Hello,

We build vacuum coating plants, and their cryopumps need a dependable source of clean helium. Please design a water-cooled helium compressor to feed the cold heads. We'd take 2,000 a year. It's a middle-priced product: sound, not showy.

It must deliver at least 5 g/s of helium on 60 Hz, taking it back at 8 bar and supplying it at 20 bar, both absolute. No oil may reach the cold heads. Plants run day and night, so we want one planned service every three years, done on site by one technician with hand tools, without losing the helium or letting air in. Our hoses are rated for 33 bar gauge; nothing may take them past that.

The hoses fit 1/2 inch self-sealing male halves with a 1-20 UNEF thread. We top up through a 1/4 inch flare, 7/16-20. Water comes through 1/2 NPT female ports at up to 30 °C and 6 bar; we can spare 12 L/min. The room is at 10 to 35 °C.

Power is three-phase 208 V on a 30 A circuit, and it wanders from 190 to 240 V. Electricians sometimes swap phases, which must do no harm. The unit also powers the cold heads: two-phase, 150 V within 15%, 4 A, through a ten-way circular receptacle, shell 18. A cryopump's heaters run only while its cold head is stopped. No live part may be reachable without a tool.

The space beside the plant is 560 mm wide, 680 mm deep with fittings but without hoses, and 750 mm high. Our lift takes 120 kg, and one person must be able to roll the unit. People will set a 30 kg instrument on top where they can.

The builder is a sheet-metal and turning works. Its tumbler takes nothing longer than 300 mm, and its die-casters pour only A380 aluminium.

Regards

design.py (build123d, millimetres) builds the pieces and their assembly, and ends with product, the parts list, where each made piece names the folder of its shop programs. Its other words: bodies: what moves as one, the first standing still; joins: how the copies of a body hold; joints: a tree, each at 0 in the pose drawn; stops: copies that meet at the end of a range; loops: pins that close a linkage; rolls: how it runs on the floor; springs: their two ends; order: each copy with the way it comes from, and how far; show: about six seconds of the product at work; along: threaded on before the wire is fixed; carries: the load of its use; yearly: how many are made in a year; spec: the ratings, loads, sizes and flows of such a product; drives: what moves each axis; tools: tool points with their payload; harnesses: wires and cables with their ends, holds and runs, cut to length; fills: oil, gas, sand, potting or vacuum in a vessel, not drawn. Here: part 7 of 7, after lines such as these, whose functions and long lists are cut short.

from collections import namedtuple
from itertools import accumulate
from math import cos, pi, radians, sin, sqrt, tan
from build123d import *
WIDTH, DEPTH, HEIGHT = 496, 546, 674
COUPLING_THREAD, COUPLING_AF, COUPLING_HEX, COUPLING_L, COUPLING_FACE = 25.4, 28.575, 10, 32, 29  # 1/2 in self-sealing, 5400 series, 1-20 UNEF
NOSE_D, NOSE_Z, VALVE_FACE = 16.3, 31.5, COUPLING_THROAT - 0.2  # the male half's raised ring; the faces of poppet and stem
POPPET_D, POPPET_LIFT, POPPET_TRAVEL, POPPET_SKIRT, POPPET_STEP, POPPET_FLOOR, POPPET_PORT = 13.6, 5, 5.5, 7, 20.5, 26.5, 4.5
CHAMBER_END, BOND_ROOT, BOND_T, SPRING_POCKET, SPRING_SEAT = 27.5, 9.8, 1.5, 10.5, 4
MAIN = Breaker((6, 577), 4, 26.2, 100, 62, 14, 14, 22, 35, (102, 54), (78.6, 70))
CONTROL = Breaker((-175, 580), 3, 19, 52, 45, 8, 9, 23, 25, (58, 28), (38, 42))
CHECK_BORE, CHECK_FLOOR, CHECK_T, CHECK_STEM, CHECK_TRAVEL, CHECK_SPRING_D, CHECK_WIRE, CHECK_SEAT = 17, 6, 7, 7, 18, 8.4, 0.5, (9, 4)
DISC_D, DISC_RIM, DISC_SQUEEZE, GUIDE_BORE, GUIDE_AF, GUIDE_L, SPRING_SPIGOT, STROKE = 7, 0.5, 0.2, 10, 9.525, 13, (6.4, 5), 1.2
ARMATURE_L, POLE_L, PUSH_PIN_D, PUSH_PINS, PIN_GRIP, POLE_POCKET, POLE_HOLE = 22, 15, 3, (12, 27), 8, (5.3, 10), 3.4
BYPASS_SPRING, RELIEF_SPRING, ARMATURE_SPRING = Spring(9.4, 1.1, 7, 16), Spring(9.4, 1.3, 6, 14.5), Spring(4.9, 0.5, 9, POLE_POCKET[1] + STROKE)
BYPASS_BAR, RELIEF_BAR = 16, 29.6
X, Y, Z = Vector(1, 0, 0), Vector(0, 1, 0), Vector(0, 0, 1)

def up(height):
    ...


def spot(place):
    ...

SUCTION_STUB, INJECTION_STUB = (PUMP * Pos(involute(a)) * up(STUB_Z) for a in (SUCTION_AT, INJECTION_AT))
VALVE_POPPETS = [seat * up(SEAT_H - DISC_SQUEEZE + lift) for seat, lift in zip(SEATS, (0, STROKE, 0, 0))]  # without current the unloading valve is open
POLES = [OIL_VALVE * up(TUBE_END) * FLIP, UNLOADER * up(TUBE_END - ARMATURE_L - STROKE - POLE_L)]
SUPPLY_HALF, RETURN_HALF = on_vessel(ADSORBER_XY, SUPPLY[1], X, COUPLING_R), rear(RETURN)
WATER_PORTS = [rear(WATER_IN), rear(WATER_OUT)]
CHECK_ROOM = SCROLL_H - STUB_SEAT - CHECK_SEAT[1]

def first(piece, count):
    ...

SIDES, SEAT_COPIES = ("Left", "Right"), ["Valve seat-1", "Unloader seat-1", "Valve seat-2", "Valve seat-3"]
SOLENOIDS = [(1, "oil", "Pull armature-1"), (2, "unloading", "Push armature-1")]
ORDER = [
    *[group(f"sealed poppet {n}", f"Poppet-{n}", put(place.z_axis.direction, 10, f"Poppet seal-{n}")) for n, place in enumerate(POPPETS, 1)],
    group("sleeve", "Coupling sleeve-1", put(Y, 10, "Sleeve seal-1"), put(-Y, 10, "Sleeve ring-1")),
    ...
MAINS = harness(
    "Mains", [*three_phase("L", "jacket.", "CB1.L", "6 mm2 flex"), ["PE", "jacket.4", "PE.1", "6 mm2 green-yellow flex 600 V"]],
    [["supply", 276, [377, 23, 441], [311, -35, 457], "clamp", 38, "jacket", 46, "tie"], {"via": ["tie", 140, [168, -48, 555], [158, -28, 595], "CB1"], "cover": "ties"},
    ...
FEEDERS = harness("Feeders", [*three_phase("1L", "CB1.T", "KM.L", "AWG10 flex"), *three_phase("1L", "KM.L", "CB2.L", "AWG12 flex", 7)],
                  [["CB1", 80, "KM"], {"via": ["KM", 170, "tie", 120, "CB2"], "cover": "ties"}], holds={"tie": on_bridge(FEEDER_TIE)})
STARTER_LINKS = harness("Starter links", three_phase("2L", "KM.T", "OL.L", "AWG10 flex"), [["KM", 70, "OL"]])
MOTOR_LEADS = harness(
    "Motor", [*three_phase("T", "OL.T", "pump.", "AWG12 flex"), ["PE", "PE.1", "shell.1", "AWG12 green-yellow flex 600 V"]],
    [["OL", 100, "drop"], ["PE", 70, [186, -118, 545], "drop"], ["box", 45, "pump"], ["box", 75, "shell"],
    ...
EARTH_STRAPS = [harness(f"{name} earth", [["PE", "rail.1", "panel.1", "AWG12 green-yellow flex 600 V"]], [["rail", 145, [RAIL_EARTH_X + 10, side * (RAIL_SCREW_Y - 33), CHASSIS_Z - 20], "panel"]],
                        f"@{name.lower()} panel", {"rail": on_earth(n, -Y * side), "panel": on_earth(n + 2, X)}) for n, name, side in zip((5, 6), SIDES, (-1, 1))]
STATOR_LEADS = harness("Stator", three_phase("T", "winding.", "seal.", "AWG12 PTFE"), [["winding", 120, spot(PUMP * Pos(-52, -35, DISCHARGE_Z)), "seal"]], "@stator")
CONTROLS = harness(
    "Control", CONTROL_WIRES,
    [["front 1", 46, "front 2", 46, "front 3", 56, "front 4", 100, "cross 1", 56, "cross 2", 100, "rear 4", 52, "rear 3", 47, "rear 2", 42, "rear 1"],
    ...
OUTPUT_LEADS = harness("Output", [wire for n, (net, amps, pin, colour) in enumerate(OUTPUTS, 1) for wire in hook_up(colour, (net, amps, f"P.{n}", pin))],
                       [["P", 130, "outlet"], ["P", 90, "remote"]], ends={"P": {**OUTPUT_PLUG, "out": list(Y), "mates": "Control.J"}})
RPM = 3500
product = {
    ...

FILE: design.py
    "stops": [
        *[{"joint": "main breaker", "at": angle, "between": ["Main handle-1", "Main breaker-1"]} for angle in (0, 2 * MAIN.throw)],
        *[{"joint": "control breaker", "at": angle, "between": ["Control handle-1", "Control breaker-1"]} for angle in (0, 2 * CONTROL.throw)],
        {"joint": "charge valve", "at": 0, "between": ["Valve stem-1", "Valve body-1"]},
        {"joint": "charge valve", "at": 720, "between": ["Valve stem-1", "Valve packing-1"]},
        {"joint": "charge cap", "at": 0, "between": ["Charge cap-1", "Charge elbow-1"]},
        {"joint": "supply valve", "at": 0, "between": ["Poppet-1", "Coupling body-1"]},
        {"joint": "return valve", "at": 0, "between": ["Poppet-2", "Coupling body-2"]},
        {"joint": "supply valve", "at": POPPET_TRAVEL, "between": ["Poppet-1", "Coupling adapter-1"]},
        {"joint": "return valve", "at": POPPET_TRAVEL, "between": ["Poppet-2", "Return block-1"]},
        {"joint": "suction check", "at": 0, "between": ["Check disc-1", "Suction stub-1"]},
        {"joint": "suction check", "at": CHECK_TRAVEL, "between": ["Check disc-1", "Fixed scroll-1"]},
        *[{"joint": f"{name} valve", "at": 0, "between": [f"Seat disc-{n}", SEAT_COPIES[n - 1]]} for name, n in (("oil", 1), ("bypass", 3), ("relief", 4))],
        *[{"joint": f"{name} valve", "at": STROKE, "between": [core, f"Pole piece-{n}"]} for n, name, core in SOLENOIDS],
        {"joint": "unloading valve", "at": 0, "between": ["Push armature-1", "Armature tube-2"]},
    ],
    "springs": [
        *[{"copy": f"Poppet spring-{n}", "from": ["frame", spot(half * up(SPRING_SEAT))], "to": [body, spot(half * up(POPPET_STEP))]}
          for n, half, body in ((1, SUPPLY_HALF, "supply poppet"), (2, RETURN_HALF, "return poppet"))],
        {"copy": "Check spring-1", "from": ["frame", spot(SUCTION_STUB * up(-CHECK_ROOM))], "to": ["check disc", spot(SUCTION_STUB * up(-CHECK_T))]},
        *[{"copy": f"Armature spring-{n}", "from": ["frame", spot(POLES[n - 1] * up(POLE_L - POLE_POCKET[1]))], "to": [f"{name} plunger", spot(POLES[n - 1] * up(POLE_L + STROKE))]} for n, name, core in SOLENOIDS],
        *[{"copy": f"{name.title()} spring-1", "from": ["frame", spot(poppet * up(GUIDE_L + size.length))], "to": [f"{name} poppet", spot(poppet * up(GUIDE_L))]}
          for name, poppet, size in zip(("bypass", "relief"), VALVE_POPPETS[2:], (BYPASS_SPRING, RELIEF_SPRING))],
    ],
    "rolls": {"along": list(X), "wheels": [[f"castor wheel {n}", f"Castor wheel-{n}"] for n in range(1, 5)]},
    "drives": [
        {"joint": "motor", "by": ["Stator winding-1", "Rotor cage-1"], "rated": 13.5, "peak": 34, "speed": 6 * RPM, "brake": False},
        *[{"joint": f"{name} valve", "by": [f"Solenoid coil-{n}", core], "rated": 8, "peak": 25, "speed": 60, "brake": False} for n, name, core in SOLENOIDS],  # with the gap open and shut
    ],
    "tools": [{"on": "Top cover-1", "at": [0, 0, HEIGHT], "payload_kg": 34}],
    "carries": [{"on": ["Top cover-1"], "newtons": 334}],
    "fills": [{"in": "Bottom cap-1", "of": "mineral oil", "litres": 2.1}],
    # Supply: 3 x 208 V, 16.2 A (80 A locked) from a 30 A service: Mains, to the main breaker CB1 and an earth stud of its own.
    # Earth: from the chassis by a lead to the pump, by toothed washers through the frame, and by a strap from each rail to its side panel.
    # Motor, 5.5 kW: Feeders to the contactor KM, Starter links to the overload relay OL, Motor through Grommet-1 and Grommet-3, Stator.
    # Control breaker CB2, 7 A: phase monitor PM, transformers T1 to T4 and the cryopumps' heaters, by Control and Output. The outputs share it: a cryopump
    # heats while it regenerates, with its cold head stopped. The worst pole carries 5 A with the cold heads at 4.5 A, and 4.4 A with the heaters.
    # T1 and T4 carry their own fuses, 1 A in both primary leads and one in each tap.
    # T1, 24 V by the tap relay K6, fused at 2.5 A: remote receptacle or its relay K5, the monitor's second contact, start timer KT, lockout relay K1, low-pressure switch PS, thermal
    # switches TS1 and TS2, overload contact, contactor coil; by the contactor's auxiliary contact lamp, hour meter and the valves' coils Y1 and Y2
    # (0.4 A each, through Grommet-2); the voltage board.
    # T2 and T3, Scott-connected, 130 to 160 V, 4.5 A, and T4, 24 V, 4.6 A: by the tap relays K2 to K4, which the board works, to the outlet; F1, F2 and T4's tap fuses are of 5 A.
    "harnesses": [MAINS, FEEDERS, STARTER_LINKS, MOTOR_LEADS, STATOR_LEADS, CONTROLS, OUTPUT_LEADS, *EARTH_STRAPS],
    "order": ORDER,
    "show": [
        {"move": {"roll": 120}, "seconds": 1},
        {"move": {"charge valve": 720}, "seconds": 0.7},
        {"move": {"charge valve": 0}, "seconds": 0.7},
        {"move": {"main breaker": 2 * MAIN.throw}, "seconds": 0.6},
        {"light": True, "seconds": 0.2},
        {"move": {"oil valve": STROKE, "unloading valve": STROKE, "suction check": CHECK_TRAVEL}, "seconds": 0.2},
        {"move": {"motor": 1800, "gauge": -90, "bypass valve": STROKE}, "seconds": 3, "steady": True},
    ],
    "spec": {
        "size": [None, None, HEIGHT],
        "grams": 91000,
        "volts": 208, "watts": 5500, "rpm": RPM, "bar": RELIEF_BAR, "range_c": [10, 38],
        "meets": ["helium", "oil", "water"],
        "mates": [
            ["Coupling body-1", "1/2 self-sealing coupling male", spot(SUPPLY_HALF * up(COUPLING_L)), list(X)],
            ["Coupling body-2", "1/2 self-sealing coupling male", spot(RETURN_HALF * up(COUPLING_L)), list(X)],
            ["Charge elbow-1", "7/16-20"],
            *[[copy, "1/2 NPT"] for copy in first("Water socket", 2)],
        ],
        "flows": [
            {"of": "water", "bar": 6.9, "in": spot(WATER_PORTS[0]), "out": spot(WATER_PORTS[1]), "bore": 10},
            {"of": "helium", "bar": 20, "in": spot(RETURN_HALF * up(NOSE_Z + 0.4)), "out": spot(SUPPLY_HALF * up(NOSE_Z + 0.4)),
             "open": {"return valve": POPPET_LIFT, "supply valve": POPPET_LIFT, "suction check": CHECK_TRAVEL}, "shut": {"return valve": 0, "supply valve": 0}},
        ],
        "loads": [{"in": f"{name} shell-1", "bar": RELIEF_BAR} for name in ("Pump", "Surge", "Separator", "Adsorber")],
    },
}
